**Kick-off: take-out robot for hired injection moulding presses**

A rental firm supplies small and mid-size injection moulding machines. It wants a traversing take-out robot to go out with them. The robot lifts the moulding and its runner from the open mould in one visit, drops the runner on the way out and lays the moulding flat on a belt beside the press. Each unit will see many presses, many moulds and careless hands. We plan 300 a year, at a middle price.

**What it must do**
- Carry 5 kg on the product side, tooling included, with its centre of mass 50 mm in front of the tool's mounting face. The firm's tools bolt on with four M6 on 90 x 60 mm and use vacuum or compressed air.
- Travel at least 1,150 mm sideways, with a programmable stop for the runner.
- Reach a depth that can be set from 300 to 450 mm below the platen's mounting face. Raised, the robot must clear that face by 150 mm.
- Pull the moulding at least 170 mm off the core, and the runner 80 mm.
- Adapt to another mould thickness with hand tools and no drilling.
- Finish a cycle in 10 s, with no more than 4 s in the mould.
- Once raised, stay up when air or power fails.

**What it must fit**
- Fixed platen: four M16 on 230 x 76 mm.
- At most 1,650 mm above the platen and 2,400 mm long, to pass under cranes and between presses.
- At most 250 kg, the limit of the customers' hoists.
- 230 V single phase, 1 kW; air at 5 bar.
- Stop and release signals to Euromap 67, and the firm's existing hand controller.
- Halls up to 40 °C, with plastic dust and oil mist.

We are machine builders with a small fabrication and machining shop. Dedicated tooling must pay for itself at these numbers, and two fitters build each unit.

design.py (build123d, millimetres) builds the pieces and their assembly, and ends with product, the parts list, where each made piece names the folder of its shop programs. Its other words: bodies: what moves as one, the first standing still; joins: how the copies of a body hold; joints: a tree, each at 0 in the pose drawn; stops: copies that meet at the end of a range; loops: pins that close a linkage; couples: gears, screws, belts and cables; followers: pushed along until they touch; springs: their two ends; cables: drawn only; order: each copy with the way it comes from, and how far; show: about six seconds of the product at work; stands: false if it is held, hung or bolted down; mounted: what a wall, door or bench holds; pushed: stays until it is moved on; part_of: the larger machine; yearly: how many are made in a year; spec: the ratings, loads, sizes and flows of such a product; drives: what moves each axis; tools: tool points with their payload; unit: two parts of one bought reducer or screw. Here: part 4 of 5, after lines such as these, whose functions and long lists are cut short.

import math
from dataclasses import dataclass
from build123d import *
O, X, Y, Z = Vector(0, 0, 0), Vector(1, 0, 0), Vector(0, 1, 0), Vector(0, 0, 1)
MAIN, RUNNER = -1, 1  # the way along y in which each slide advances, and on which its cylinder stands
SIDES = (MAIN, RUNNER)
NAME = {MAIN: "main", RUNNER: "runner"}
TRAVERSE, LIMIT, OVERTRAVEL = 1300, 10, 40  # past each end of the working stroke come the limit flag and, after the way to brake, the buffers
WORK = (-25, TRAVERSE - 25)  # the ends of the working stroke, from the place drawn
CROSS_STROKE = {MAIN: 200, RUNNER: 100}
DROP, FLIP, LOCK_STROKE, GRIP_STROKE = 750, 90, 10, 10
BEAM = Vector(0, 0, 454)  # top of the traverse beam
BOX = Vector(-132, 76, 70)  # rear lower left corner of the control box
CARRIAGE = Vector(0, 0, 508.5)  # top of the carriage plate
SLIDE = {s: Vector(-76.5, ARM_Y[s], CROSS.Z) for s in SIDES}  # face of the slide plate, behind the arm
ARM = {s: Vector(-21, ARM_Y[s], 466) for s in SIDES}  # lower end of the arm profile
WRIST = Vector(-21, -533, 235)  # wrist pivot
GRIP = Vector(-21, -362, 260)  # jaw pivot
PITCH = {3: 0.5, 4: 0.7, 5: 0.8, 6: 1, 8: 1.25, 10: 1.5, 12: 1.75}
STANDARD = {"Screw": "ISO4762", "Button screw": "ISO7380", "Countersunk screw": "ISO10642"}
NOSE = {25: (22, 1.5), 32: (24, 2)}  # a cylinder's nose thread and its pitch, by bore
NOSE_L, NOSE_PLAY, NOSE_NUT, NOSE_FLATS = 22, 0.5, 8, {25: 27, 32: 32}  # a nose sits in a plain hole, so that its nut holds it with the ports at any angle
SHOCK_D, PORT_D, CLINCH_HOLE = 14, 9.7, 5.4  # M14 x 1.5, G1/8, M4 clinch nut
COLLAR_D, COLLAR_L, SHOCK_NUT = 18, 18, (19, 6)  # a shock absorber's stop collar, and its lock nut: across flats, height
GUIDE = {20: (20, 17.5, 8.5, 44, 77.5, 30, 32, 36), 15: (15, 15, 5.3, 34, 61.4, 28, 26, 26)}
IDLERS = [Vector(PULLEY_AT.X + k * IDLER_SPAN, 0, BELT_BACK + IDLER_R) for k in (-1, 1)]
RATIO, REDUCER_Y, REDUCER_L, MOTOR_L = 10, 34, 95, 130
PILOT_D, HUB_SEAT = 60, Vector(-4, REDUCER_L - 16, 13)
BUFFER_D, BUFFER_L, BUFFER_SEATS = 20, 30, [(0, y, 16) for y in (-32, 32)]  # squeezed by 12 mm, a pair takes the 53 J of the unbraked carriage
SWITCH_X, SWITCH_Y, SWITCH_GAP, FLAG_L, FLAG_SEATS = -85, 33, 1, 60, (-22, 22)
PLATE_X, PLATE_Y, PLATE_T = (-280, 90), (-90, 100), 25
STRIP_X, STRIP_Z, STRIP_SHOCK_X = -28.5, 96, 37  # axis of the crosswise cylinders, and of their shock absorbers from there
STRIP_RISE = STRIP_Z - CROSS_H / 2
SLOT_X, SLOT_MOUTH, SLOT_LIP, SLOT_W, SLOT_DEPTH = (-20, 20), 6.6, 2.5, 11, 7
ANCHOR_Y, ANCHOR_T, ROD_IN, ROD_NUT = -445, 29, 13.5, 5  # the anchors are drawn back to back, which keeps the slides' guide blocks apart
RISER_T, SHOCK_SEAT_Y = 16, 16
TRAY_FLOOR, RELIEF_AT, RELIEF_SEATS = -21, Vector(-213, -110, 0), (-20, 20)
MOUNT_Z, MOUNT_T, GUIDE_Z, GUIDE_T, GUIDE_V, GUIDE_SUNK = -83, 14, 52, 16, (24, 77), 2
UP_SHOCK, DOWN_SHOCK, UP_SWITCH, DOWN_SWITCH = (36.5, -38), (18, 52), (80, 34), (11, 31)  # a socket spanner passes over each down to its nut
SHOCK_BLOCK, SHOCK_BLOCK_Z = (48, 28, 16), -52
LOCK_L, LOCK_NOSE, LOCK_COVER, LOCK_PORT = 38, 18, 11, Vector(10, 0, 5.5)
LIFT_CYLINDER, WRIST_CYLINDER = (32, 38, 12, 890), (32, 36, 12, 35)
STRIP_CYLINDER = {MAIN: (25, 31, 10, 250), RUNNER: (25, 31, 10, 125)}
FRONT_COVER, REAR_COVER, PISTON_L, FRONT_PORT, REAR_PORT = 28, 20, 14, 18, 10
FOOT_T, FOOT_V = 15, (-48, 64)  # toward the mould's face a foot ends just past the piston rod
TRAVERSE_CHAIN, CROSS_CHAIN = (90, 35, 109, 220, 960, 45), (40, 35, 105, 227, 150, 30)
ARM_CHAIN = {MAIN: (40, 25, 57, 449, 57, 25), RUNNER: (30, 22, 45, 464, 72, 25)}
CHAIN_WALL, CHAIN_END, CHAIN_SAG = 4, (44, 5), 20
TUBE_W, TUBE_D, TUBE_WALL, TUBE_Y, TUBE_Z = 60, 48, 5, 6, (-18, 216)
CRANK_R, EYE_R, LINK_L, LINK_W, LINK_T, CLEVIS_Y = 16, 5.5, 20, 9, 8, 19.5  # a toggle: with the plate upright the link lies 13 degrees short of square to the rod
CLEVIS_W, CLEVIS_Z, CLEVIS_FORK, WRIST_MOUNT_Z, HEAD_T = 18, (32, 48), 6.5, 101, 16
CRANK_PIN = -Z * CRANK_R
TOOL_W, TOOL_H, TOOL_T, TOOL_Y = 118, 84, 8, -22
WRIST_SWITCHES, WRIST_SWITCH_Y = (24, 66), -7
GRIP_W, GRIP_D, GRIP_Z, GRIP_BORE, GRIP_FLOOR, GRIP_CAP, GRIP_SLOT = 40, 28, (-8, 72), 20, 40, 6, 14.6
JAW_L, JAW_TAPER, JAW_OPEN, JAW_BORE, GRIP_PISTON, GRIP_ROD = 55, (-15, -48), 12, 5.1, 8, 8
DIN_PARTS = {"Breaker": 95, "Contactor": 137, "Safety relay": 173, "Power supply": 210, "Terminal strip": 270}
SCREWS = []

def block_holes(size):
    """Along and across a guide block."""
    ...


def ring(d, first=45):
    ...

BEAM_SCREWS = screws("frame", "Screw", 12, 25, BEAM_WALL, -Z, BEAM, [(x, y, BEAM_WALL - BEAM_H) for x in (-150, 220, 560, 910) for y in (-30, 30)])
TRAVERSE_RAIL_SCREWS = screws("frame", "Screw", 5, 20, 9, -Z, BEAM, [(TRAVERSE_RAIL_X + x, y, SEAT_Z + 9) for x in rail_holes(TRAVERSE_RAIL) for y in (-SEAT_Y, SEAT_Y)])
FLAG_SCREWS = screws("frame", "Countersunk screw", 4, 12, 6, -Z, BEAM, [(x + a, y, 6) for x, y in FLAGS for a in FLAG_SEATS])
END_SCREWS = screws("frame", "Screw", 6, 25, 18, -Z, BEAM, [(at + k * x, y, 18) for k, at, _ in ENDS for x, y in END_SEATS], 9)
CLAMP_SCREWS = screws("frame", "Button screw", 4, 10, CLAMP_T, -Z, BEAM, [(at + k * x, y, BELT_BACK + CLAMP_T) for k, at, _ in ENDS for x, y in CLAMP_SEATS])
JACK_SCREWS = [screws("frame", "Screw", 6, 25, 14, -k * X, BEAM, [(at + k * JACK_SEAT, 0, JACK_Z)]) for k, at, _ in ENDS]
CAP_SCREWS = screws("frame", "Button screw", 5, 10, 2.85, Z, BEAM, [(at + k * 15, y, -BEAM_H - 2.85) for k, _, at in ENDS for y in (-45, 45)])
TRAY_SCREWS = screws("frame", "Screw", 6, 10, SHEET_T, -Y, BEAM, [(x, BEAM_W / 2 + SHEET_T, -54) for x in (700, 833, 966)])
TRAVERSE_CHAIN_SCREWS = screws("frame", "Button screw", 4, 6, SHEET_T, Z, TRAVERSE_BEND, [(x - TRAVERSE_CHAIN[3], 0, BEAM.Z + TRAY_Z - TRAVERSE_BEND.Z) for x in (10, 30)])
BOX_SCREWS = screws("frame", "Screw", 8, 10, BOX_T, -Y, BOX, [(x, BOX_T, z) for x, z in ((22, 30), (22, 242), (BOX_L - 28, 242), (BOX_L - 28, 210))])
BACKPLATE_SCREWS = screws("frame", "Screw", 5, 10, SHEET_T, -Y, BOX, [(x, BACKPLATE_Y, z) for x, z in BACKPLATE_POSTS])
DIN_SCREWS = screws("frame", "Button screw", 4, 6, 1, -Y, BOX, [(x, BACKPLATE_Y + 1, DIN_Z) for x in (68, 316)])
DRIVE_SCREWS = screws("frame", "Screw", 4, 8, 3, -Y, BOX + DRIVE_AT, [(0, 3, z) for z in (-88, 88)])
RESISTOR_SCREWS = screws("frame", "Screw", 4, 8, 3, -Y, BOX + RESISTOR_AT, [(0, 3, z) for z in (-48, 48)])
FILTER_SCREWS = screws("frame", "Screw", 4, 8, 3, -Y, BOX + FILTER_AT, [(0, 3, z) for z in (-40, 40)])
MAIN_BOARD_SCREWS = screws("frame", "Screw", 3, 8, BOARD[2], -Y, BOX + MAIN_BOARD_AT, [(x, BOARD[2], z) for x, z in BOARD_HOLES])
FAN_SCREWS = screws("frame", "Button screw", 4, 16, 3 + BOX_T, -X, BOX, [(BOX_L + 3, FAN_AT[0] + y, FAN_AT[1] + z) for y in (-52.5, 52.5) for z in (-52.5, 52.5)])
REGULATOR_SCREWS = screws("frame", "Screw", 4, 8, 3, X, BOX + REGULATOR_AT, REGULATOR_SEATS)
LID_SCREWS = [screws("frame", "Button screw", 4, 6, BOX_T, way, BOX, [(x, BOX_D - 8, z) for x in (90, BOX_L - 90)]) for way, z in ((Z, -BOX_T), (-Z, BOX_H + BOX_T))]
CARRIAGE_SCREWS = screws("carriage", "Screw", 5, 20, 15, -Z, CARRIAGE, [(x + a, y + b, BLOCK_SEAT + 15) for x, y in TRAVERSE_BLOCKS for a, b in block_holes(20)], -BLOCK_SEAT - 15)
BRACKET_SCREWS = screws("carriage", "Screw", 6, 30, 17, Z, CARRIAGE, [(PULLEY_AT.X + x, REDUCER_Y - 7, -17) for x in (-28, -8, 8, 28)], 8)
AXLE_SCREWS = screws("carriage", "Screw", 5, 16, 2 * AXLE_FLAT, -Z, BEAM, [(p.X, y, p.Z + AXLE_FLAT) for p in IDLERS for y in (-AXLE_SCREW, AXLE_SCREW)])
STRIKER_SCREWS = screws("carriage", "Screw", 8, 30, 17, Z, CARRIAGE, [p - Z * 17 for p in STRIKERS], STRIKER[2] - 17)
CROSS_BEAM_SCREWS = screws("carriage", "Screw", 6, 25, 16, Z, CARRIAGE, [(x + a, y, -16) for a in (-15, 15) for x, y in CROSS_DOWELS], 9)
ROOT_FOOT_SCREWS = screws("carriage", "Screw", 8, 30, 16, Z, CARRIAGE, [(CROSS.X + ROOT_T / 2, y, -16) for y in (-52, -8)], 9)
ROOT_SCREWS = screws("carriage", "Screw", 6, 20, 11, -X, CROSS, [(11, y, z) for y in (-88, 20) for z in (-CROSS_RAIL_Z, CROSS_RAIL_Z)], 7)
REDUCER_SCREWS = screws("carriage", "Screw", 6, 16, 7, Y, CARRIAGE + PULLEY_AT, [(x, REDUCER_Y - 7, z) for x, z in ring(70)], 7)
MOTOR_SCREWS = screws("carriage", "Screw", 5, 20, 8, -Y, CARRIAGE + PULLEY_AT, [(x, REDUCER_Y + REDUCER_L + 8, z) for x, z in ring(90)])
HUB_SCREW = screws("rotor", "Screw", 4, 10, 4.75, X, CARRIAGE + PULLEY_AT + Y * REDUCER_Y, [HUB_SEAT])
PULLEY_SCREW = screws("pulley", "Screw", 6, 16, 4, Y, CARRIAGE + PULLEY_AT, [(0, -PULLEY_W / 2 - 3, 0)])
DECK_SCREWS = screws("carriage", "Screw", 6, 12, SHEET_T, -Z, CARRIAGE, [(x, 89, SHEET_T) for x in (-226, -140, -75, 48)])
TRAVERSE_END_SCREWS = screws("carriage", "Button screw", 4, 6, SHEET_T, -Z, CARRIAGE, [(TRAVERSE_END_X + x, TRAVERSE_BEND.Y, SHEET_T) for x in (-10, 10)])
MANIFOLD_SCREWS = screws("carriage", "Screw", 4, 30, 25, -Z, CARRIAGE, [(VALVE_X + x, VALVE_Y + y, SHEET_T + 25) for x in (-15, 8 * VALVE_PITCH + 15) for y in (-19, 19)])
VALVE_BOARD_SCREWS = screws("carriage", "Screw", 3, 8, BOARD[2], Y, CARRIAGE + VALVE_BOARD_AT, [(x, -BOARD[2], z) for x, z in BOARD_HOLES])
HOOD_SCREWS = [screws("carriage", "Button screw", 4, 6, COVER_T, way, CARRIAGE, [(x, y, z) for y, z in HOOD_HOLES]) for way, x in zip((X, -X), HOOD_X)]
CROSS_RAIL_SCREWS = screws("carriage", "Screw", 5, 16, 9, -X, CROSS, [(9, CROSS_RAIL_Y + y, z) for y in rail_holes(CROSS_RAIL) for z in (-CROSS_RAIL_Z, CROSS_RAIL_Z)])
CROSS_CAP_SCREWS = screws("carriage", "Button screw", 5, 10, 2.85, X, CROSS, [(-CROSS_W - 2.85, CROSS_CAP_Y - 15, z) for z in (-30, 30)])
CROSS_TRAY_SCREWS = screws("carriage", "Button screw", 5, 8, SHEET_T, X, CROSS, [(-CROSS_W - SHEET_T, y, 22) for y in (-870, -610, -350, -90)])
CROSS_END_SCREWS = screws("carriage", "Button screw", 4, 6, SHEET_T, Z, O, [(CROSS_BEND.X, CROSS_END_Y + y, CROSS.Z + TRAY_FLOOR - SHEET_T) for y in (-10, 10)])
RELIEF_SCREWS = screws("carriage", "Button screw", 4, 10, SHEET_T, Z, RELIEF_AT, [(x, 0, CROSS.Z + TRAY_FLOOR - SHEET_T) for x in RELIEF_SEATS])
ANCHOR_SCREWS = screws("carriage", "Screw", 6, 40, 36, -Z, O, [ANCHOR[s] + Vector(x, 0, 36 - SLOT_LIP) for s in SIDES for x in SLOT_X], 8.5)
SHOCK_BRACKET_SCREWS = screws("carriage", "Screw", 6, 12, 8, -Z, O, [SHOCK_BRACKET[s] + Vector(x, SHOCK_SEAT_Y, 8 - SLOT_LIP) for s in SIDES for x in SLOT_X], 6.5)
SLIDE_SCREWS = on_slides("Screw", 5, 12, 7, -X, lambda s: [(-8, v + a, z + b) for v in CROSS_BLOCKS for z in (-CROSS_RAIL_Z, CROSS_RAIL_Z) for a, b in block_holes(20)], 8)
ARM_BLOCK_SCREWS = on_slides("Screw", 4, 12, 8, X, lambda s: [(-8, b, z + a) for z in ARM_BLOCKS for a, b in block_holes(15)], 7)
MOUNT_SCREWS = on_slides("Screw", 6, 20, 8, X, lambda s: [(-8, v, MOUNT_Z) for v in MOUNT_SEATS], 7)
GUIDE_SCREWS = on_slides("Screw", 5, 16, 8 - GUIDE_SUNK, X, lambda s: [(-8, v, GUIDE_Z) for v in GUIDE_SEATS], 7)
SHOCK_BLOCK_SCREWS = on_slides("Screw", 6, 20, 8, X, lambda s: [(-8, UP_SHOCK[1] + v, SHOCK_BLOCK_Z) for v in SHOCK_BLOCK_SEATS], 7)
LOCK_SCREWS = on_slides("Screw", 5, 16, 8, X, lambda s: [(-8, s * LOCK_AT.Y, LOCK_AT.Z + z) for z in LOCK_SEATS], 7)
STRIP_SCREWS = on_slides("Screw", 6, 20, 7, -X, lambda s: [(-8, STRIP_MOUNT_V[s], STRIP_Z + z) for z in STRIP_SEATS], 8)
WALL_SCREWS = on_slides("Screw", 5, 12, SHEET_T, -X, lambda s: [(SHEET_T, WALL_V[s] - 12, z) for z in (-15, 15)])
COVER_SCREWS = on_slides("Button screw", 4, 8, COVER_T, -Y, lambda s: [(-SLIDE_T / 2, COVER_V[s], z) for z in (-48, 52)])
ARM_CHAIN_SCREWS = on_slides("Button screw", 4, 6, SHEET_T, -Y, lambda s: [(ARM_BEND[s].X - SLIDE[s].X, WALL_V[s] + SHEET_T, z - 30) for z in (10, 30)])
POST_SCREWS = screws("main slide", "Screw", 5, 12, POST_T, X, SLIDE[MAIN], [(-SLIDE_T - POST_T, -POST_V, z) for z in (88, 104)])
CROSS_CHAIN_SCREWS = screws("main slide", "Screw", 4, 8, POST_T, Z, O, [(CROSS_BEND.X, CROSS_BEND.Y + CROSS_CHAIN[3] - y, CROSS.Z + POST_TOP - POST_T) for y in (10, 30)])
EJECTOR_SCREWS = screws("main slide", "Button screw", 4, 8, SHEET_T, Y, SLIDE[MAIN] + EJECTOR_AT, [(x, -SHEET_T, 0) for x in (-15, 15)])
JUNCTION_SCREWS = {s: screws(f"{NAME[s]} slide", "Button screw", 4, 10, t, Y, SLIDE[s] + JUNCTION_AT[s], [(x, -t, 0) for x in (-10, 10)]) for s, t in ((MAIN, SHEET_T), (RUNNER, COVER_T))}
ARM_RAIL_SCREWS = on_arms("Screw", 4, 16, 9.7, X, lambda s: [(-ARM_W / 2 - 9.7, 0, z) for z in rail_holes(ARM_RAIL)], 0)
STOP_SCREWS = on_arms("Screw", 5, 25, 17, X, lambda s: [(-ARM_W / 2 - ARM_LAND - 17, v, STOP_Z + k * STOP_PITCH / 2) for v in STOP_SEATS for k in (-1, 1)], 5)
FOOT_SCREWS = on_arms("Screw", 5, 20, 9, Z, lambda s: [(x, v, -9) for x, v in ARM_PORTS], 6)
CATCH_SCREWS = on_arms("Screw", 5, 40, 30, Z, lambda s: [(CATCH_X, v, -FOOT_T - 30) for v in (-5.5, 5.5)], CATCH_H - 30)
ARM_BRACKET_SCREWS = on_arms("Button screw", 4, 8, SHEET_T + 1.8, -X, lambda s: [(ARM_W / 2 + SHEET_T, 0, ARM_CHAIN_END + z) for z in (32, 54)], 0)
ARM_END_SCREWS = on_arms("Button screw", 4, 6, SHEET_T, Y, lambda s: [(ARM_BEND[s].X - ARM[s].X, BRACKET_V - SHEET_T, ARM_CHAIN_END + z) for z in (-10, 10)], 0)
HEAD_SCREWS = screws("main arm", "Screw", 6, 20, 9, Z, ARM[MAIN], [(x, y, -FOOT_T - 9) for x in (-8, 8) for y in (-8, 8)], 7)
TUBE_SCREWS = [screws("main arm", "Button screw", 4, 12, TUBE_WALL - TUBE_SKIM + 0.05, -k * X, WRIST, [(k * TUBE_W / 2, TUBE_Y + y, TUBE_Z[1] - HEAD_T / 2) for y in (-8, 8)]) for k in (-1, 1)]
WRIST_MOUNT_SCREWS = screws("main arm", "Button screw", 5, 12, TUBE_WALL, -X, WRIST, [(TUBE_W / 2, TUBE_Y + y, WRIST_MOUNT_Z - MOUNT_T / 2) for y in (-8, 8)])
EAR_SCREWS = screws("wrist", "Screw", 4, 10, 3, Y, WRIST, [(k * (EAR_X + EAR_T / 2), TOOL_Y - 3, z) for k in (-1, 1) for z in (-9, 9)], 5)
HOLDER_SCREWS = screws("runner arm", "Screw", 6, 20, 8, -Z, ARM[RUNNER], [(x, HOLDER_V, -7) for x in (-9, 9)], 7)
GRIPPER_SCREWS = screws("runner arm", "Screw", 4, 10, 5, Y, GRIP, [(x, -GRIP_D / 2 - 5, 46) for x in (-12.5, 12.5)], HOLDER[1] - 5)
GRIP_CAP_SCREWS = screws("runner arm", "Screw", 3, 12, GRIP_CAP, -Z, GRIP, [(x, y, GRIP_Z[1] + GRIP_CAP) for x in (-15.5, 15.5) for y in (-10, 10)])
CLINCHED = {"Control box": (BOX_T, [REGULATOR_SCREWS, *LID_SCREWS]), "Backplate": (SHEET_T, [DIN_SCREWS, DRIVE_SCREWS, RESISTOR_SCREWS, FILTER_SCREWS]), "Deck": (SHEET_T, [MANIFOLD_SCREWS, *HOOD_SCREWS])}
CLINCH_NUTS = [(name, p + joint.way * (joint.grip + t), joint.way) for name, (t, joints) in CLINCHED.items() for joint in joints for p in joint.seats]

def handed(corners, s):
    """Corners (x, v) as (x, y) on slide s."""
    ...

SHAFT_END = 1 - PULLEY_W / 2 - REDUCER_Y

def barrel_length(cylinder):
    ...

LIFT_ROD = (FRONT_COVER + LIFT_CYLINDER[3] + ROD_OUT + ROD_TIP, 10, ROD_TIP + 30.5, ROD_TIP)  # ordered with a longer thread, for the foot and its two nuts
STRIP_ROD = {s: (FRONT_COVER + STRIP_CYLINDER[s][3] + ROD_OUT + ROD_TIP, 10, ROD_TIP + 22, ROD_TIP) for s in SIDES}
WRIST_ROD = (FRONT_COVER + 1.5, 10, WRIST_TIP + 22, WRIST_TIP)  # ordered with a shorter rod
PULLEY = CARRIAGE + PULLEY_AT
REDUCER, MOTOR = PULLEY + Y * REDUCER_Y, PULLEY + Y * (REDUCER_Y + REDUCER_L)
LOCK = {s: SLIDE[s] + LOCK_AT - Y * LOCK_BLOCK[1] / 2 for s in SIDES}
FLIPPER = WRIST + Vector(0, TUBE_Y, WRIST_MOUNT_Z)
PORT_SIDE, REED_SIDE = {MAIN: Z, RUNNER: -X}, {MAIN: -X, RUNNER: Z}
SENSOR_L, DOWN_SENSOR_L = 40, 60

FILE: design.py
# ---------------------------------------------------------------- the product
def copies(name, *numbers):
    return [f"{name}-{k}" for k in numbers or (1,)]


def each(name, count):
    return copies(name, *range(1, count + 1))


def own(s, name, count=1):
    """The copies of a shared piece that belong to slide s."""
    return copies(name, *(count * (s == RUNNER) + k + 1 for k in range(count)))


def titled(s, name):
    return f"{NAME[s].title()} {name}-1"


WHITE, BLUE, SILVER, HARD, GREY, ZINC = "#dfe0ea paint", "#1d2b8f plastic", "anodised aluminium", "dark grey anodised aluminium", "#8b9094 paint", "zinc steel"
MADE = {
    ("mild steel S235", WHITE): ["Foot plate", "Front side", "Rear side", "Wing web", "Back web", "Top plate", "Traverse beam", "Rail pad"],
    ("steel DC01", WHITE): ["Chain tray", "Control box", "Box lid", "Deck", "Hood", "Hood end", "Cross tray", "Main cover", "Runner cover", "Main chain wall", "Runner chain wall", "Main chain bracket", "Runner chain bracket"],
    ("galvanised steel DX51D", ZINC): ["Backplate"],
    ("mild steel S235", ZINC): ["Flag", "Clamp plate", "Chain post", "Pulley washer", "Depth stop"],
    ("steel C45", "blackened steel"): ["Idler axle", "Rod anchor", "Catch", "Crank", "Wrist shaft"],
    ("brass C360", "brass"): ["Clevis"],
    ("phosphor bronze", "bronze"): ["Wrist link"],
    ("alloy steel 42CrMo4", "nickel"): ["Jaw"],
    ("stainless steel 303", "stainless steel"): ["Gripper piston"],
    ("stainless steel 304", "stainless steel"): ["Gripper spring"],
    ("aluminium 6063-T6", SILVER): ["Cross beam", "Arm profile", "Wrist tube"],
    ("aluminium 6061-T6", SILVER): ["End block", "Belt shoe", "Carriage plate", "Striker", "Motor bracket", "Idler", "Root bracket", "Shock bracket", "Main slide plate", "Runner slide plate", "Lift mount", "Barrel guide", "Lock block",
                                    "Shock block", "Strip mount", "Main foot", "Runner foot", "Wrist head", "Wrist mount", "Gripper holder", "Gripper cap"],
    ("aluminium 6061-T6", HARD): ["Wrist ear", "Tool plate", "Gripper body"],
    ("aluminium 7075-T6", SILVER): ["Pulley"],
    ("ABS", BLUE): ["Beam cap", "Cross cap"],
    ("FR4", "green"): ["Main board", "Valve board"],
}


def thread(male, d, start, way, length, pitch=None):
    return {"male": male, "d": d, "pitch": pitch or PITCH[d], "from": Vector(start), "to": Vector(start) + way * length}


def bought(name, material, finish, grams, *threads, **more):
    return {"bought": name, "material": material, "finish": finish, "grams": grams, **({"threads": list(threads)} if threads else {}), **more}


def barrel_entry(name, cylinder, grams):
    nose, pitch = NOSE[cylinder[0]]
    ports = [thread(False, PORT_D, (cylinder[1] / 2 - 1, 0, z), -X, 6.5, 0.907) for z in (FRONT_PORT, barrel_length(cylinder) - REAR_PORT)]
    return bought(name, "aluminium", SILVER, grams, thread(True, nose, O, -Z, NOSE_L, pitch), *ports)


def rod_entry(name, rod, grams):
    return bought(name, "steel", "chrome", grams, thread(True, rod[1], Z * rod[2], -Z, rod[2] - rod[3], 1.25))


def block_entry(name, size, grams):
    return bought(name, "steel", "steel", grams, *(thread(False, 5 if size == 20 else 4, (*p, GUIDE[size][5]), -Z, 6.5) for p in block_holes(size)))


def chain_entry(name, chain, grams, inner_pad=False):
    """The threads are those of its steel end bracket, which is drawn as one with the links."""
    z = -chain[2] + (chain[1] / 2 - CHAIN_WALL if inner_pad else -chain[1] / 2)
    return bought(name, "PA6-GF30", CHAIN_BLACK, grams, *(thread(False, 4, (x - chain[3], 0, z), Z, CHAIN_WALL) for x in (10, 30)))


def chain_end_entry(name, grams):
    return bought(name, "steel", "black paint", grams, *(thread(False, 4, (x, 0, 0), Z, CHAIN_END[1] - 0.1) for x in (-10, 10)))


BLACK, CHAIN_BLACK = "black plastic", "#2a2a2d plastic"
GUIDE_20, CROSS_GUIDE, GUIDE_15 = "linear guide size 20, 1800 long, two blocks", "linear guide size 20, 796 long, four blocks", "linear guide size 15, 990 long, two blocks"
SERVO, GEARBOX = "AC servo motor 220 V 750 W 2.39 Nm 3000 rpm with encoder", "planetary reducer size 80, 10:1"
BELT, VACUUM_SWITCH = "timing belt HTD 8M 25 wide, open, glass cords", "digital vacuum switch 24 V"
VALVE_BANK = "valve manifold with five 5/3 closed-centre, three latching 3/2 and one normally closed 3/2 solenoid valves 24 V 2.5 W, manual overrides and pressure switch"
AIR = {name: f"air cylinder {c[0]} x {c[3]} with magnet" for name, c in (("lift", LIFT_CYLINDER), ("wrist", WRIST_CYLINDER), *STRIP_CYLINDER.items())}
LOCK_AIR = "lock cylinder 16 x 10, extended by a spring of 38 to 46 N, with switch and pull knob"
DRIVE_UNIT, FILTER_UNIT = "servo drive 230 V 750 W, 4.8 A, 14 A peak, with safe torque off and dynamic brake", "mains filter 230 V 10 A"
CHAINS = {name: f"cable chain {c[1]} x {c[0]} R{c[2]} with steel end brackets and tie combs" for name, c in (("traverse", TRAVERSE_CHAIN), ("cross", CROSS_CHAIN), *ARM_CHAIN.items())}
PORT_STUD = thread(True, PORT_D, O, -X, 5.5, 0.907)
FINE_THREADS = {
    "Carriage plate": [thread(False, 12, (SWITCH_X, y, 0), -Z, PLATE_T, 1) for y in (-SWITCH_Y, SWITCH_Y)],
    "Lift mount": [thread(False, 8, (*UP_SWITCH, MOUNT_T / 2), -Z, MOUNT_T, 1)],
    "Shock block": [thread(False, SHOCK_D, (UP_SHOCK[0], 0, SHOCK_BLOCK[2] / 2), -Z, SHOCK_BLOCK[2], 1.5)],
    "Barrel guide": [thread(False, d, (*p, GUIDE_T / 2), -Z, GUIDE_T, pitch) for d, pitch, p in ((SHOCK_D, 1.5, DOWN_SHOCK), (8, 1, DOWN_SWITCH))],
    "Rod anchor": [thread(False, d, (x, -ANCHOR_T / 2, STRIP_RISE), Y, ANCHOR_T, pitch) for d, pitch, x in ((10, 1.25, 0), (SHOCK_D, 1.5, STRIP_SHOCK_X))],
    "Shock bracket": [thread(False, SHOCK_D, (STRIP_SHOCK_X, -RISER_T / 2, STRIP_RISE), Y, RISER_T, 1.5)],
    "Wrist tube": [thread(False, 8, (-TUBE_W / 2, WRIST_SWITCH_Y, z), X, TUBE_WALL, 1) for z in WRIST_SWITCHES],
    "Clevis": [thread(False, 10, (0, TUBE_Y - CLEVIS_Y, CLEVIS_Z[0]), Z, CLEVIS_Z[1] - CLEVIS_Z[0], 1.25)],
}
BOUGHT = {
    "Traverse rail": bought(GUIDE_20, "steel", "steel", 3975), "Traverse block": block_entry(GUIDE_20, 20, 300),
    "Cross rail": bought(CROSS_GUIDE, "steel", "steel", 1760), "Cross block": block_entry(CROSS_GUIDE, 20, 300),
    "Arm rail": bought(GUIDE_15, "steel", "steel", 1430), "Arm block": block_entry(GUIDE_15, 15, 180),
    "Servo motor": bought(SERVO, "aluminium", "black paint", 2100), "Servo rotor": bought(SERVO, "steel", "steel", 800),
    "Reducer": bought(GEARBOX, "aluminium", SILVER, 1400, *(thread(False, 6, (x, 0, z), Y, 12) for x, z in ring(70)), *(thread(False, 5, (x, REDUCER_L, z), -Y, 15) for x, z in ring(90))),
    "Reducer output": bought(GEARBOX, "steel", "steel", 450, thread(False, 6, Y * SHAFT_END, Y, 16)), "Reducer input": bought(GEARBOX, "steel", "steel", 250, thread(False, 4, HUB_SEAT + X * HUB_SCREW.grip, X, 9)),
    "Key": bought("parallel key 6 x 6 x 25 ISO 773", "steel", "steel", 7),
    "Belt run": bought(BELT, "rubber", "black rubber", 290), "Belt loop": bought(BELT, "rubber", "black rubber", 45),
    "Buffer": bought(f"urethane buffer {BUFFER_D} x {BUFFER_L} with M6 stud", "polyurethane", "#c9a13b plastic", 18, thread(True, 6, O, -Z, 9)),
    "Wrist buffer": bought("urethane buffer 12 x 4 with M4 stud", "polyurethane", "#c9a13b plastic", 2, thread(True, 4, O, -Z, 6)),
    "Stop screw": bought("thrust screw M8 with acetal pad and locking patch", "steel", "blackened steel", 4, thread(True, 8, -Z * TOOL_T, Z, TOOL_T + 2)),
    "Wrist bush": bought("flanged plain bearing 12 x 14 x 6, oil-filled", "sintered bronze", "bronze", 3),
    "Lift cylinder": barrel_entry(AIR["lift"], LIFT_CYLINDER, 1000), "Lift rod": rod_entry(AIR["lift"], LIFT_ROD, 810),
    "Main strip cylinder": barrel_entry(AIR[MAIN], STRIP_CYLINDER[MAIN], 310), "Main strip rod": rod_entry(AIR[MAIN], STRIP_ROD[MAIN], 190),
    "Runner strip cylinder": barrel_entry(AIR[RUNNER], STRIP_CYLINDER[RUNNER], 210), "Runner strip rod": rod_entry(AIR[RUNNER], STRIP_ROD[RUNNER], 135),
    "Wrist cylinder": barrel_entry(AIR["wrist"], WRIST_CYLINDER, 175), "Wrist rod": rod_entry(AIR["wrist"], WRIST_ROD, 110),
    "Lock cylinder": bought(LOCK_AIR, "aluminium", "#55585c paint", 70, thread(True, SHOCK_D, O, -Z, LOCK_NOSE, 1.5), thread(False, 5, LOCK_PORT, -X, 4.8)), "Lock pin": bought(LOCK_AIR, "steel", "steel", 38),
    "Shock absorber": bought("shock absorber M14 x 1.5, 12 mm stroke, 20 J", "steel", "blackened steel", 70, thread(True, SHOCK_D, Z * -8, -Z, 64, 1.5)),
    "Stop collar": bought("stop collar M14 x 1.5 with locking screw", "steel", "blackened steel", 14, thread(False, SHOCK_D, Z * 8, Z, COLLAR_L - 8, 1.5)),
    "Nut M14x1.5": bought("lock nut M14 x 1.5, 19 across flats", "steel", "blackened steel", 7, thread(False, SHOCK_D, O, Z, SHOCK_NUT[1], 1.5)),
    **{f"Nut M{d}x{pitch}": bought(f"cylinder nose nut M{d} x {pitch}, {NOSE_FLATS[bore]} across flats", "steel", ZINC, grams, thread(False, d, O, Z, NOSE_NUT, pitch)) for (bore, (d, pitch)), grams in zip(NOSE.items(), (16, 27))},
    "Throttle": bought("exhaust throttle elbow G1/8, 8 mm tube, with knob", "brass", BLACK, 35, PORT_STUD), "Short throttle": bought("exhaust throttle elbow G1/8, 8 mm tube", "brass", BLACK, 22, PORT_STUD),
    "Small throttle": bought("exhaust throttle elbow G1/8, 6 mm tube", "brass", BLACK, 20, PORT_STUD),
    "Push-in fitting": bought("push-in fitting M5, 4 mm tube", "brass", BLACK, 5, thread(True, 5, O, -Z, 4)),
    "Grip coupling": bought("quick coupling M10 x 1, yellow", "brass", "#d8c022 plastic", 22, thread(True, 10, O, -Z, FOOT_T + 4, 1)),
    "Vacuum coupling": bought("quick coupling M10 x 1, red", "brass", "#c8322e plastic", 22, thread(True, 10, O, -Z, FOOT_T + 4, 1)),
    "Manifold": bought(VALVE_BANK, "aluminium", SILVER, 620), **{f"{kind} valve": bought(VALVE_BANK, "aluminium", GREY, grams) for kind, grams in (("Drop", 175), ("Double", 175), ("Single", 170), ("Lock", 125), ("Gripper", 170))},
    "Filter regulator": bought("filter regulator G1/4, 0.8 MPa, with gauge and a lockable shut-off valve that vents", "aluminium", GREY, 600),
    "Ejector": bought("vacuum ejector, 1.5 mm nozzle", "aluminium", GREY, 75, *(thread(False, 4, (x, 0, 0), Y, 8) for x in (-15, 15))),
    "Vacuum switch": bought(VACUUM_SWITCH, "ABS", "#e6e6ee plastic", 40), "Vacuum display": bought(VACUUM_SWITCH, "acrylic", BLACK, 1),
    "Cable tie": bought("cable tie 4 x 200", "PA6", BLACK, 1, flexible=True), "Strip cable tie": bought("cable tie 4 x 150", "PA6", BLACK, 1, flexible=True),
    "Bundle tie": bought("cable tie 4 x 180", "PA6", BLACK, 1, flexible=True),
    "Traverse switch": bought("proximity switch M12 x 1, 24 V, 4 mm", "brass", "nickel", 35, thread(True, 12, O, Z, 62, 1)),
    **{name: bought(f"proximity switch M8 x 1 x {length}, 24 V, 2 mm on all metals", "brass", "nickel", grams, thread(True, 8, O, Z, length, 1)) for name, length, grams in (("Proximity switch", SENSOR_L, 14), ("Down switch", DOWN_SENSOR_L, 19))},
    "Strip reed switch": bought("reed switch 24 V with clamp band 31", "PA6", BLACK, 11),
    "Sprue switch": bought("magnetic switch 4 mm, 24 V, with clamp screw", "PA6", BLACK, 3), "Piston magnet": bought("bonded ring magnet 19 x 8 x 3", "ferrite", "#3a3d42 plastic", 3),
    "Edge trim": bought("edge trim for 2 mm sheet", "rubber", "black rubber", 8),
    "Strain relief": bought("split cable clamp with foam inserts", "PA6", BLACK, 35, *(thread(False, 4, (x, 0, 0), Z, 8.6) for x in RELIEF_SEATS)),
    "Sensor junction": bought("sensor junction box, eight ways, 24 V", "PA6", BLACK, 45, *(thread(False, 4, (x, 0, 0), Y, 11) for x in (-10, 10))),
    "Traverse chain": chain_entry(CHAINS["traverse"], TRAVERSE_CHAIN, 1650), "Traverse chain end": chain_end_entry(CHAINS["traverse"], 40),
    "Cross chain": chain_entry(CHAINS["cross"], CROSS_CHAIN, 440, True), "Cross chain end": chain_end_entry(CHAINS["cross"], 18),
    "Main chain": chain_entry(CHAINS[MAIN], ARM_CHAIN[MAIN], 350), "Main chain end": chain_end_entry(CHAINS[MAIN], 16),
    "Runner chain": chain_entry(CHAINS[RUNNER], ARM_CHAIN[RUNNER], 270), "Runner chain end": chain_end_entry(CHAINS[RUNNER], 13),
    "Slot nut": bought("slot nut, two M4, for a 6 mm slot", "steel", ZINC, 9, *(thread(False, 4, (0, 0, z), -X, 3.5) for z in (-11, 11))),
    "Cross slot nut": bought("slot nut M6 for a 6 mm slot", "steel", ZINC, 6, thread(False, 6, O, -Z, SLOT_DEPTH - SLOT_LIP - 0.3)),
    "DIN rail": bought("DIN rail 35 x 7.5", "steel", ZINC, 85),
    "Breaker": bought("circuit breaker, two poles, 230 V 10 A, with rail clip", "PA6", "white plastic", 210), "Contactor": bought("contactor 230 V 12 A, coil 24 V, with mirror contact and rail clip", "PA6", "grey plastic", 340),
    "Safety relay": bought("safety relay 24 V, two channels, manual reset, instant and delayed contacts, with rail clip", "PA6", "#d8c022 plastic", 200),
    "Power supply": bought("power supply 230 V to 24 V 3.2 A, with rail clip", "PC", "grey plastic", 330), "Terminal strip": bought("terminal strip, twelve ways, 230 V 20 A, with rail clip", "PA6", "grey plastic", 120),
    "Servo drive": bought(DRIVE_UNIT, "aluminium", "#3a3d42 plastic", 1230), "Drive terminals": bought(DRIVE_UNIT, "PA6", BLACK, 70), "Braking resistor": bought("braking resistor 50 ohm 80 W", "aluminium", SILVER, 150),
    "Mains filter": bought(FILTER_UNIT, "steel", "nickel", 240), "Filter terminals": bought(FILTER_UNIT, "PA6", "grey plastic", 20),
    "Fan": bought("fan 120 x 38, 24 V 5 W", "PBT", BLACK, 260, *(thread(False, 4, (0, y, z), -X, 14) for y in (-52.5, 52.5) for z in (-52.5, 52.5))), "Fan filter": bought("fan guard 120 with filter mat", "ABS", BLACK, 50),
    "Mains switch": bought("rocker switch, two poles, 230 V 16 A", "PA6", BLACK, 20),
    "Socket": bought("keyed round panel socket M16, 24 pins", "brass", "nickel", 22, thread(True, 16, O, -Z, 12, 1.5)),
    "Panel nut": bought("panel nut M16 x 1.5", "brass", "nickel", 5, thread(False, 16, O, Z, 4, 1.5)),
    "Gland": {"bought": "GLAND M16"}, "Clinch nut M4": {"bought": "CLINCH M4"}, "Standoff M5x12": {"bought": "STANDOFF M5x12"}, "Standoff M3x10": {"bought": "STANDOFF M3x10"}, "Earth stud": {"bought": "STUD M4x10"},
    "Nut M4": {"bought": "ISO4032 M4"}, **{f"Nut {size}": {"bought": f"ISO4035 {size}"} for size in ("M8x1", "M10x1.25", "M12x1")},
    **{f"Dowel {size}": {"bought": f"ISO2338 {size}"} for size in ("10x24", "4x18", "4x30")},
    **{name: bought(f"hardened dowel pin ISO 8734 {size}, 60 HRC", "hardened steel", "steel", grams) for name, size, grams in (("Dowel 5x18", "5 x 18", 3), ("Jaw pivot", "5 x 28", 4), ("Cam pin", "4 x 14", 1.4))},
    **{f"Idler {part} ring": {"bought": "BEARING 6001"} for part in ("inner", "outer")},
    "Cap seal": {"bought": "ORING 21x1.5"}, "Piston seal": {"bought": "ORING 17.2x1.5"},

    **{s.kind: {"bought": "{} M{}".format(STANDARD[s.kind.rpartition(" M")[0]], s.kind.rpartition(" M")[2])} for s in SCREWS},
}

CARRIAGE_DOWELS = [*copies("Dowel 10x24", 3, 4), *copies("Dowel 5x18", 3, 4)]
BOX_STANDOFFS, DECK_STANDOFFS = each("Standoff M3x10", 6), copies("Standoff M3x10", *range(7, 13))
VALVE_BLOCK = ["Manifold-1", *each("Drop valve", 2), *each("Double valve", 3), *each("Single valve", 2), "Lock valve-1", "Gripper valve-1"]


def clinch_nuts(piece, way=None):
    return [f"Clinch nut M4-{k}" for k, (name, _, back) in enumerate(CLINCH_NUTS, 1) if name == piece and (way is None or way == back)]


def shock_sets(*numbers):
    return [c for name in ("Shock absorber", "Nut M14x1.5", "Stop collar") for c in copies(name, *numbers)]


BODIES = {
    "frame": ["Foot plate-1"],
    "carriage": [*each("Traverse block", 4), "Carriage plate-1", *each("Striker", 4), *CARRIAGE_DOWELS, "Motor bracket-1", *each("Idler axle", 2), *each("Idler inner ring", 4), "Reducer-1", "Servo motor-1", "Belt loop-1", *each("Traverse switch", 2),
                 *each("Nut M12x1", 2), "Deck-1", "Edge trim-1", *clinch_nuts("Deck"), "Traverse chain end-1", *VALVE_BLOCK, *DECK_STANDOFFS, "Valve board-1", "Hood-1", *each("Hood end", 2),
                 "Cross beam-1", "Root bracket-1", "Cross cap-1", "Cross tray-1", *each("Cross rail", 2), *each("Cross slot nut", 8), *each("Rod anchor", 2), *each("Shock bracket", 2), "Cross chain end-1", "Main strip rod-1",
                 "Runner strip rod-1", "Strain relief-1", *copies("Nut M10x1.25", 6, 7), *shock_sets(5, 6, 7, 8)],
    "pulley": ["Reducer output-1", "Key-1", "Pulley-1", "Pulley washer-1"],
    "rotor": ["Servo rotor-1", "Reducer input-1"],
    **{f"idler {k}": [f"Idler-{k}", *copies("Idler outer ring", 2 * k - 1, 2 * k)] for k in (1, 2)},
    "wrist": ["Wrist shaft-1", "Crank-1", "Dowel 5x18-2", *each("Wrist ear", 2), "Dowel 4x18-1", *each("Dowel 4x30", 2), "Tool plate-1", *each("Stop screw", 2), *each("Wrist buffer", 2)],
    "wrist link": ["Wrist link-1"],
    "wrist rod": ["Wrist rod-1", "Clevis-1", "Dowel 5x18-1", "Nut M10x1.25-5"],
    "gripper piston": ["Gripper piston-1", "Piston seal-1", "Piston magnet-1", "Cam pin-1"],
    "jaw 1": ["Jaw-1"],
    "jaw 2": ["Jaw-2"],
}
for s, k in zip(SIDES, (1, 2)):
    BODIES[f"{NAME[s]} slide"] = [*(titled(s, name) for name in ("slide plate", "strip cylinder", "chain wall", "cover", "chain")), *own(s, "Cross block", 4), *own(s, "Arm block", 2), *own(s, "Cable tie", 4), *own(s, "Strip reed switch", 2),
                                  *(f"{name}-{k}" for name in ("Lift mount", "Barrel guide", "Shock block", "Lock block", "Strip mount", "Lift cylinder", "Lock cylinder", "Throttle", "Short throttle", "Push-in fitting", "Proximity switch", "Down switch", "Sensor junction")),
                                  *shock_sets(k, k + 2), f"Nut M14x1.5-{k + 8}", f"Nut M22x1.5-{k}", f"Nut M24x2-{k}", *copies("Nut M8x1", k, k + 4), *own(s, "Small throttle", 2)]
    BODIES[f"{NAME[s]} arm"] = [*(titled(s, name) for name in ("chain end", "chain bracket", "foot")), *(f"{name}-{k}" for name in ("Arm profile", "Arm rail", "Depth stop", "Slot nut", "Catch", "Lift rod")), *own(s, "Nut M10x1.25", 2)]
    BODIES[f"{NAME[s]} lock"] = own(s, "Lock pin")
BODIES["main slide"] += ["Chain post-1", "Cross chain-1", "Ejector-1", "Vacuum switch-1", "Vacuum display-1", *each("Strip cable tie", 2), *each("Bundle tie", 2)]
BODIES["main arm"] += ["Grip coupling-1", "Vacuum coupling-1", "Wrist head-1", "Wrist tube-1", "Wrist mount-1", "Wrist cylinder-1", "Nut M24x2-3", *each("Wrist bush", 2), *copies("Small throttle", 5, 6), *copies("Proximity switch", 3, 4), *copies("Nut M8x1", 3, 4)]
BODIES["runner arm"] += ["Gripper holder-1", "Gripper body-1", "Gripper cap-1", "Cap seal-1", "Gripper spring-1", "Jaw pivot-1", "Sprue switch-1", "Push-in fitting-3"]
for joint in SCREWS:
    BODIES[joint.body] += joint.copies

WELDS = [(a, b) for a in ("Front side-1", "Rear side-1") for b in ("Foot plate-1", "Top plate-1", "Wing web-1", "Back web-1")]  # MAG fillet welds
WELDS += [(pad, "Traverse beam-1") for pad in each("Rail pad", 2)]  # MAG stitch welds
WELDS += [(end, "Hood-1") for end in each("Hood end", 2)]  # TIG corner welds, ground smooth
PRESSES = [*((dowel, "Top plate-1") for dowel in each("Dowel 10x24", 2)), *((c, "Control box-1") for c in (*each("Standoff M5x12", 4), "Earth stud-1")), ("Earth stud-2", "Box lid-1"),
           *((c, f"{piece}-1") for piece in CLINCHED for c in clinch_nuts(piece)), *((dowel, "Carriage plate-1") for dowel in CARRIAGE_DOWELS),
           *((c, "Backplate-1") for c in BOX_STANDOFFS), *((c, "Deck-1") for c in DECK_STANDOFFS),
           *((f"Idler inner ring-{k}", f"Idler axle-{(k + 1) // 2}") for k in range(1, 5)), *((f"Idler outer ring-{k}", f"Idler-{(k + 1) // 2}") for k in range(1, 5)),
           *((c, "Wrist tube-1") for c in each("Wrist bush", 2)), *((c, "Wrist shaft-1") for c in ("Dowel 4x18-1", *each("Dowel 4x30", 2))),
           ("Dowel 5x18-1", "Clevis-1"), ("Dowel 5x18-2", "Crank-1"), ("Jaw pivot-1", "Gripper body-1"), ("Cam pin-1", "Gripper piston-1")]
CLAMPS = [("Servo rotor-1", "Reducer input-1"), *((f"{name}-1", "DIN rail-1") for name in DIN_PARTS),
          ("Sprue switch-1", "Gripper body-1"), *((c, titled(s, "strip cylinder")) for s in SIDES for c in own(s, "Strip reed switch", 2))]
JOINS = [*([*pair, "weld"] for pair in WELDS), *([*pair, "press"] for pair in PRESSES), *([*pair, "clamp"] for pair in CLAMPS),
         *([c, *own(s, "Lift cylinder"), "tie"] for s in SIDES for c in own(s, "Cable tie", 4)), *([c, "Main strip cylinder-1", "tie"] for c in each("Strip cable tie", 2)),
         *([c, "Chain post-1", "tie"] for c in each("Bundle tie", 2)),
         ["Mains switch-1", "Control box-1", "snap"], ["Vacuum switch-1", "Main cover-1", "snap"], ["Piston magnet-1", "Gripper piston-1", "glue"]]


def joint_entry(name, kind, on, moves, point, axis, span=None):
    return {"name": name, "type": kind, "on": on, "moves": moves, "at": point, "axis": axis, **({"range": span} if span else {})}


BUFFERS_AT = [WORK[0] - OVERTRAVEL, WORK[1] + OVERTRAVEL]
JOINTS = [joint_entry("traverse", "slide", "frame", "carriage", CARRIAGE, X, BUFFERS_AT),
          joint_entry("pulley", "hinge", "carriage", "pulley", PULLEY, Y), joint_entry("rotor", "hinge", "carriage", "rotor", MOTOR, Y),
          *(joint_entry(f"idler {k + 1}", "hinge", "carriage", f"idler {k + 1}", BEAM + p, Y) for k, p in enumerate(IDLERS))]
# Crosswise and vertical ranges are given as their stops are set, simplified. The runner arm's line can be set from 246 to 654 before the beam's middle, the main arm's
# from 160 beyond that to 814; the crosswise strokes up to 240 and 115, the drops from 470 to 750.
for s in SIDES:
    JOINTS += [joint_entry(f"{NAME[s]} advance", "slide", "carriage", f"{NAME[s]} slide", SLIDE[s], s * Y, [0, CROSS_STROKE[s]]),
               joint_entry(f"{NAME[s]} drop", "slide", f"{NAME[s]} slide", f"{NAME[s]} arm", ARM[s], -Z, [0, DROP]),
               joint_entry(f"{NAME[s]} lock", "slide", f"{NAME[s]} slide", f"{NAME[s]} lock", LOCK[s], Y, [0, LOCK_STROKE])]
JOINTS += [joint_entry("wrist", "hinge", "main arm", "wrist", WRIST, X, [0, FLIP]), joint_entry("wrist link", "hinge", "wrist", "wrist link", WRIST + CRANK_PIN, X),
           joint_entry("wrist rod", "slide", "main arm", "wrist rod", FLIPPER, Z), joint_entry("gripper", "slide", "runner arm", "gripper piston", GRIP + Z * GRIP_FLOOR, -Z, [0, GRIP_STROKE]),
           *(joint_entry(f"jaw {k}", "hinge", "runner arm", f"jaw {k}", GRIP, way, [0, JAW_OPEN]) for k, way in ((1, Y), (2, -Y)))]

# Drives at 0.5 MPa: a cylinder is rated by its weaker, pulling side. The servo gives 2.39 Nm x 10 x 0.95 on a pulley of 35.65 mm pitch radius.
# The gripper's 125 N give about 50 N at the jaws' teeth. A lock's spring pushes its pin out below 0.25 MPa; the loaded main arm sinks only below 0.18.
DRIVES = [{"joint": "traverse", "by": ["Servo motor-1", "Servo rotor-1"], "rated": 636, "peak": 1900, "speed": 1120},
          *({"joint": f"{NAME[s]} advance", "by": [titled(s, "strip cylinder"), titled(s, "strip rod")], "rated": 206, "peak": 245, "speed": 400} for s in SIDES),
          *({"joint": f"{NAME[s]} drop", "by": own(s, "Lift cylinder") + own(s, "Lift rod"), "rated": 345, "peak": 402, "speed": 1000} for s in SIDES),
          *({"joint": f"{NAME[s]} lock", "by": own(s, "Lock cylinder") + own(s, "Lock pin"), "rated": 29, "peak": 46, "speed": 100} for s in SIDES),
          {"joint": "wrist", "by": ["Wrist cylinder-1", "Wrist rod-1"], "rated": 6.4, "peak": 28, "speed": 180},
          {"joint": "gripper", "by": ["Gripper body-1", "Gripper piston-1"], "rated": 125, "peak": 140, "speed": 60}]


def put(names, way=Z, travel=80):
    return {"put": [names] if isinstance(names, str) else names, "from": way, "travel": travel}


def drive(*joints):
    return [put(joint.copies, -joint.way, joint.length + joint.sink + 4) for joint in joints]


def clinch_steps(piece, *ways):
    return [put(clinch_nuts(piece, way), way, 10) for way in ways]


def group(name, steps, way=Z, travel=200):
    return [{"group": name, "steps": steps}, put(f"@{name}", way, travel)]


def idler_steps(k):
    rings = [put([f"Idler inner ring-{n}", f"Idler outer ring-{n}"], way, 40) for n, way in ((2 * k - 1, -Y), (2 * k, Y))]
    return group(f"idler {k}", [put(f"Idler axle-{k}"), put(f"Idler-{k}", Y, 60), *rings], Z, 130)


def shock_steps(n, way, nut_way):
    return [put(f"Shock absorber-{n}", way, 100), put(f"Nut M14x1.5-{n}", nut_way, 60), put(f"Stop collar-{n}", way, 25)]


def slide_steps(s):
    """The slide is lowered beside its place and pushed home, while its piston rod is turned into the anchor."""
    k = 1 + (s == RUNNER)
    anchor = group(f"{NAME[s]} anchor", [put(own(s, "Rod anchor")), *shock_steps(k + 6, s * Y, s * Y)], Z, 80)
    bracket = group(f"{NAME[s]} shock bracket", [put(own(s, "Shock bracket")), *shock_steps(k + 4, -s * Y, s * Y)], Z, 80)
    lock = group(f"{NAME[s]} lock", [put(own(s, "Lock block")), put(own(s, "Lock cylinder") + own(s, "Lock pin"), -Y, 40), put(f"Nut M14x1.5-{k + 8}", Y, 20), put(f"Push-in fitting-{k}", Z, 20)], X, 40)
    front = [*own(s, "Arm block", 2), *own(s, "Lift mount"), *own(s, "Barrel guide"), *own(s, "Shock block")]
    bench = [put(titled(s, "slide plate")), put(own(s, "Strip mount"), -X, 40), *drive(STRIP_SCREWS[s]), put(front, X, 60), *lock, *drive(ARM_BLOCK_SCREWS[s], MOUNT_SCREWS[s], GUIDE_SCREWS[s], SHOCK_BLOCK_SCREWS[s], LOCK_SCREWS[s])]
    bench += [put("Chain post-1", -X, 40), *drive(POST_SCREWS)] if s == MAIN else []
    bench += [put([titled(s, "strip cylinder"), titled(s, "strip rod")], s * Y, 70), put(f"Nut M22x1.5-{k}", -s * Y, 50), put(f"Nut M10x1.25-{k + 5}", -s * Y, 25),
              put(own(s, "Strip reed switch", 2), s * Y, 330), put(own(s, "Small throttle", 2), PORT_SIDE[s], 20)]
    bench += [{"put": each("Strip cable tie", 2), "in_place": "tied"}] if s == MAIN else []
    stops = [put(f"Down switch-{k}", Z, 100), put(f"Nut M8x1-{k + 4}", Z, 60), *shock_steps(k, Z, Z), put(f"Proximity switch-{k}", -Z, 100), put(f"Nut M8x1-{k}", Z, 55), *shock_steps(k + 2, -Z, -Z)]
    holding = [put(joint.copies[2 * k - 2:2 * k], Z, 55) for joint in (ANCHOR_SCREWS, SHOCK_BRACKET_SCREWS)]
    return [*anchor, *bracket, *holding, {"group": f"{NAME[s]} slide", "steps": bench}, {"put": [f"@{NAME[s]} slide"], "path": [s * Y * 20, Z * 330]}, *drive(SLIDE_SCREWS[s]), *stops]


def arm_steps(s):
    k = 1 + (s == RUNNER)
    bench = [put(own(s, "Arm profile")), put(own(s, "Arm rail"), -X, 40), *drive(ARM_RAIL_SCREWS[s]), put(own(s, "Depth stop"), -X, 40), *drive(STOP_SCREWS[s]), put(own(s, "Slot nut"), Z, 500),
             put(titled(s, "chain bracket"), X, 40), *drive(ARM_BRACKET_SCREWS[s]), put(titled(s, "chain end"), X, 60), *drive(ARM_END_SCREWS[s])]
    wall = [put(titled(s, "chain wall"), s * Y, 60), *drive(WALL_SCREWS[s])]
    wall += [put("Sensor junction-1", Z, 170), put("Ejector-1", Z, 120), *drive(EJECTOR_SCREWS, JUNCTION_SCREWS[s])] if s == MAIN else []
    foot = [put(titled(s, "foot"))]
    foot += [put(["Grip coupling-1", "Vacuum coupling-1"], Z, 40)] if s == MAIN else [put("Gripper holder-1", -Z, 40), *drive(HOLDER_SCREWS)]
    return [*group(f"{NAME[s]} arm", bench, Z, 260), put(own(s, "Lift cylinder") + own(s, "Lift rod"), Z, 300), put(f"Nut M24x2-{k}", -Z, 60), put(f"Nut M10x1.25-{2 * k - 1}", -Z, 50),
            *group(f"{NAME[s]} foot", foot, -Z, 120), *drive(FOOT_SCREWS[s]), put(f"Nut M10x1.25-{2 * k}", -Z, 30), put([f"Throttle-{k}", f"Short throttle-{k}"], s * Y, 20),
            *wall, {"put": own(s, "Cable tie", 4), "in_place": "tied"}, put(titled(s, "chain"), Z, 200), *drive(ARM_CHAIN_SCREWS[s])]


BOX_STEPS = [put("Control box-1"), put(each("Standoff M5x12", 4), -Y, 20), *clinch_steps("Control box", X, Z, -Z), put("Earth stud-1", -Z, 20),
             put("Nut M4-1", Z, 15), put([*each("Socket", 2), *each("Gland", 3), "Mains switch-1"], X, 40), put("Gland-4", -X, 20), put(each("Panel nut", 5), -X, 20), put("Panel nut-6", X, 20),
             put("Fan-1", Y, 160), put("Fan filter-1", X, 20), *drive(FAN_SCREWS), put("Filter regulator-1", -X, 30), *drive(REGULATOR_SCREWS)]
BACKPLATE_STEPS = [put("Backplate-1"), put(BOX_STANDOFFS, -Y, 20), *clinch_steps("Backplate", -Y), put(["DIN rail-1", "Braking resistor-1"], Y, 30),
                   put(["Servo drive-1", "Drive terminals-1"], Y, 30), put(["Mains filter-1", "Filter terminals-1"], Y, 30), *drive(DIN_SCREWS, RESISTOR_SCREWS, FILTER_SCREWS, DRIVE_SCREWS),
                   put([f"{name}-1" for name in DIN_PARTS], -X, 280), put("Main board-1", Y, 30), *drive(MAIN_BOARD_SCREWS)]
CARRIAGE_STEPS = [put("Carriage plate-1"), put(CARRIAGE_DOWELS, Z, 30), put(["Motor bracket-1", "Cross beam-1"]), put("Root bracket-1"), *drive(BRACKET_SCREWS, CROSS_BEAM_SCREWS, ROOT_SCREWS, ROOT_FOOT_SCREWS), put(each("Striker", 4), -Z, 30),
                  *drive(STRIKER_SCREWS), *idler_steps(1), *idler_steps(2), *drive(AXLE_SCREWS), put(each("Traverse switch", 2)), put(each("Nut M12x1", 2), Z, 30)]
DECK_STEPS = [put("Deck-1"), put(DECK_STANDOFFS, Y, 20), *clinch_steps("Deck", -Z, X, -X), {"put": ["Edge trim-1"], "in_place": "threaded"}, put("Traverse chain end-1", -Z, 20), *drive(TRAVERSE_END_SCREWS), put(VALVE_BLOCK), *drive(MANIFOLD_SCREWS),
              put("Valve board-1", -Y, 30), *drive(VALVE_BOARD_SCREWS)]
WRIST_LINKAGE = [put("Wrist mount-1"), put(["Wrist cylinder-1", "Wrist rod-1"], Z, 90), put("Nut M24x2-3", -Z, 75), put("Nut M10x1.25-5", -Z, 30), put("Clevis-1", -Z, 30), put("Wrist link-1", -Z, 30), put("Dowel 5x18-1", X, 25),
                 put("Crank-1", -Y, 40), put("Dowel 5x18-2", X, 25)]
WRIST_STEPS = [put("Wrist tube-1"), put("Wrist bush-1", -X, 15), put("Wrist bush-2", X, 15), *group("wrist linkage", WRIST_LINKAGE, -Z, 230), *drive(WRIST_MOUNT_SCREWS),
               *group("wrist shaft", [put("Wrist shaft-1"), put("Wrist ear-2", -X, 90), put("Dowel 4x30-2", Z, 35)], X, 90), put("Dowel 4x18-1", -Y, 35), put("Wrist ear-1", -X, 20), put("Dowel 4x30-1", Z, 35),
               *group("tool plate", [put("Tool plate-1"), put(each("Stop screw", 2) + each("Wrist buffer", 2), Y, 20)], -Y, 20), *drive(EAR_SCREWS),
               put(copies("Small throttle", 5, 6), Y, 25), put(copies("Proximity switch", 3, 4), -X, 30), put(copies("Nut M8x1", 3, 4), -X, 30)]
GRIPPER_STEPS = [put("Gripper body-1"), put("Gripper spring-1", Z, 45), *group("gripper piston", [put("Gripper piston-1"), put("Piston seal-1", Z, 15), put("Piston magnet-1", -Z, 55)], Z, 70), put("Jaw-1", X, 45), put("Jaw-2", -X, 45), put("Jaw pivot-1", Y, 35),
                 put("Cam pin-1", Y, 30), put("Cap seal-1", Z, 10), put("Gripper cap-1", Z, 15), *drive(GRIP_CAP_SCREWS), put(["Push-in fitting-3", "Sprue switch-1"], Z, 35)]
ORDER = [
    put("Foot plate-1"), put(["Wing web-1", "Back web-1"]), put("Front side-1", -Y), put("Rear side-1", Y), put("Top plate-1"), put(each("Dowel 10x24", 2), Z, 30),
    *group("beam", [put("Traverse beam-1"), put(each("Rail pad", 2))], Z, 80), put(BEAM_SCREWS.copies, Z, 125),
    put(each("Traverse rail", 2) + each("Flag", 3)), *drive(TRAVERSE_RAIL_SCREWS, FLAG_SCREWS), put(each("Traverse block", 4), -X, 480),
    *group("control box", BOX_STEPS, Y, 100), *drive(BOX_SCREWS), *group("backplate", BACKPLATE_STEPS, Y, 200), *drive(BACKPLATE_SCREWS), *group("lid", [put("Box lid-1"), put("Earth stud-2", Y, 20), put("Nut M4-2", -Y, 15)], Y, 40), *drive(*LID_SCREWS),
    put("Chain tray-1", Y), *drive(TRAY_SCREWS), put("Traverse chain-1", Z, 300), *drive(TRAVERSE_CHAIN_SCREWS),
    put(each("Belt shoe", 2)), put("Belt run-1"), put(each("Clamp plate", 2)), *drive(CLAMP_SCREWS),
    *(step for k, way in ((1, X), (2, -X)) for step in group(f"end block {k}", [put(f"End block-{k}"), put(copies("Buffer", 2 * k - 1, 2 * k), way, 20)], Z, 60)), *drive(END_SCREWS, *JACK_SCREWS),
    *group("carriage", CARRIAGE_STEPS, Z, 100), *drive(CARRIAGE_SCREWS), *group("deck", DECK_STEPS, Z, 200), *drive(DECK_SCREWS),
    put(["Reducer-1", "Reducer output-1", "Reducer input-1"], Y, 70), *drive(REDUCER_SCREWS), put(["Servo motor-1", "Servo rotor-1"], Y, 45), put(MOTOR_SCREWS.copies, Y, 150), put(HUB_SCREW.copies, -X, 55),
    put("Key-1", Z, 20), put("Pulley-1", -Y, 45), put("Pulley washer-1", -Y, 15), *drive(PULLEY_SCREW), {"put": ["Belt loop-1"], "in_place": "threaded"},
    put(each("Cross rail", 2), X, 40), *drive(CROSS_RAIL_SCREWS), put(each("Cross block", 8), -Y, 720), put("Cross tray-1", -X), *drive(CROSS_TRAY_SCREWS), put("Cross chain end-1", Z, 120), *drive(CROSS_END_SCREWS),
    put("Strain relief-1", Z, 120), *drive(RELIEF_SCREWS), put(each("Cross slot nut", 8), -Y, 780),
    *slide_steps(MAIN), *slide_steps(RUNNER), put("Cross cap-1", -Y), *drive(CROSS_CAP_SCREWS), put("Cross chain-1", -Y, 330), *drive(CROSS_CHAIN_SCREWS),
    {"put": each("Bundle tie", 2), "in_place": "tied"}, *arm_steps(MAIN), *arm_steps(RUNNER),
    put("Wrist head-1", -Z), *drive(HEAD_SCREWS), *group("wrist", WRIST_STEPS, -Z, 100), *drive(*TUBE_SCREWS), *({"put": names, "path": [Z * -85, X * -250]} for names in (each("Catch", 2), *(joint.copies for joint in CATCH_SCREWS.values()))),
    *group("gripper", GRIPPER_STEPS, Y, 40), *drive(GRIPPER_SCREWS),
    *group("main cover", [put("Main cover-1"), put(["Vacuum switch-1", "Vacuum display-1"], X, 35)], X, 170), *drive(COVER_SCREWS[MAIN]),
    *group("runner cover", [put("Runner cover-1"), put("Sensor junction-2", -X, 60), *drive(JUNCTION_SCREWS[RUNNER])], X, 170), *drive(COVER_SCREWS[RUNNER]),
    *group("hood", [put("Hood-1"), put("Hood end-1", -X), put("Hood end-2", X)], Z, 320), *drive(*HOOD_SCREWS),
    put("Beam cap-1", -X), put("Beam cap-2", X), *drive(CAP_SCREWS),
]

# Supply rails and what they feed
# 230 V 10 A: mains cord, terminal strip, mains switch, breaker, filter; from there to the power supply and, through the contactor, to the servo drive.
# Servo drive, 4.8 A and 14 A peak: motor by a four-core cable of 1.5 mm2, encoder by a shielded cable, both in the traverse chain; braking resistor in the box; pulse, enable and ready lines from the main board.
# The limit switch is normally closed and wired past both controllers, through the link cable, to the drive, which brakes in 24 of the 30 mm that are left before the buffers.
# 24 V 3.2 A from the power supply to the main board: safety relay 0.1 A, contactor coil 0.15 A, fan 0.2 A, hand controller 0.3 A, interlock relays for the press, link 1 A; fuse 2.5 A.
# Stop circuit, with the signals of Euromap 67: the hand controller's stop button, the press's emergency stop and its gate lie in series in both channels of the safety relay. Two more contacts of
# the button go straight to the press's stop chain. The relay's instant contacts feed the solenoids and the interlock relays, and when they open the drive brakes; half a second later its delayed
# contacts drop the contactor and the drive's safe torque off. It closes again only on the hand controller's reset key, and only if the contactor's mirror contact has closed.
# Earth: the box's stud, and from it the lid and the pedestal; filter, power supply and drive from the terminal strip; the motor by its cable.
# 24 V 0.3 A, the stop circuit's 24 V 0.7 A and RS-485 by the link cable to the valve board: seventeen solenoids of 0.1 A (seven at most together) each on a MOSFET with a freewheel diode,
# and the inputs of the two traverse switches, the pressure switch and both sensor junctions.
# Main junction: arm up, arm down, slide back and forward, lock, vacuum, wrist upright and level. Runner junction: arm up, arm down, slide back and forward, lock, sprue.
# 5 V 0.5 A: a step-down converter on each board, for its controller.
# Air, 0.5 MPa: lockable shut-off valve, filter regulator, 10 mm tube in the traverse chain, manifold; from each valve to its cylinder, the ejector, the tool and the gripper.
# Without power the closed-centre valves of drops, advances and wrist hold their cylinders where they are, and the latching valves of ejector, tool and gripper keep the load.
# The locks' valve is normally closed and has a twin outlet: it vents them at a stop, without power, below 0.35 MPa and when the arms are parked, and their springs push the pins out.
TUBE, RED_TUBE, LEAD, BROWN, NEUTRAL, EARTH = "#2f8fd6 plastic", "#c8322e plastic", "black rubber", "#6b4226 plastic", "#2a4fb0 plastic", "#9ab82a plastic"


def via(body, origin, *points):
    """Corners of a line on one body: (x, y, z) about an origin, and a bend radius where it is not the usual one."""
    return [(body, origin + Vector(tuple(p)[:3]), *tuple(p)[3:]) for p in points]


def via_slide(s, *points):
    return via(f"{NAME[s]} slide", SLIDE[s], *handed(points, s))


def via_arm(s, *points):
    return via(f"{NAME[s]} arm", ARM[s], *handed(points, s))


def via_box(*points):
    return via("frame", BOX, *points)


def via_carriage(*points):
    return via("carriage", CARRIAGE, *points)


def line(d, finish, *legs):
    """A cable or tube along corners, each rounded."""
    corners = [corner for leg in legs for corner in leg]
    runs = [b[1] - a[1] for a, b in zip(corners, corners[1:])]
    through = [[*corners[0][:2], runs[0].normalized()]]
    for (body, p, *given), a, b in zip(corners[1:], runs, runs[1:]):
        a, b, radius = a.normalized(), b.normalized(), given[0] if given else 3.1 * d
        half = math.radians(a.get_angle(b)) / 2
        crown = [[body, p + (b - a).normalized() * (radius / math.cos(half) - radius), (a + b).normalized()]] if given else []
        for stop in ([body, p - a * radius * math.tan(half), a], *crown, [body, p + b * radius * math.tan(half), b]):
            if (stop[1] - through[-1][1]).dot(stop[2]) > 0.5:
                through.append(stop)
    return {"d": d, "finish": finish, "through": [*through, [*corners[-1][:2], runs[-1].normalized()]]}
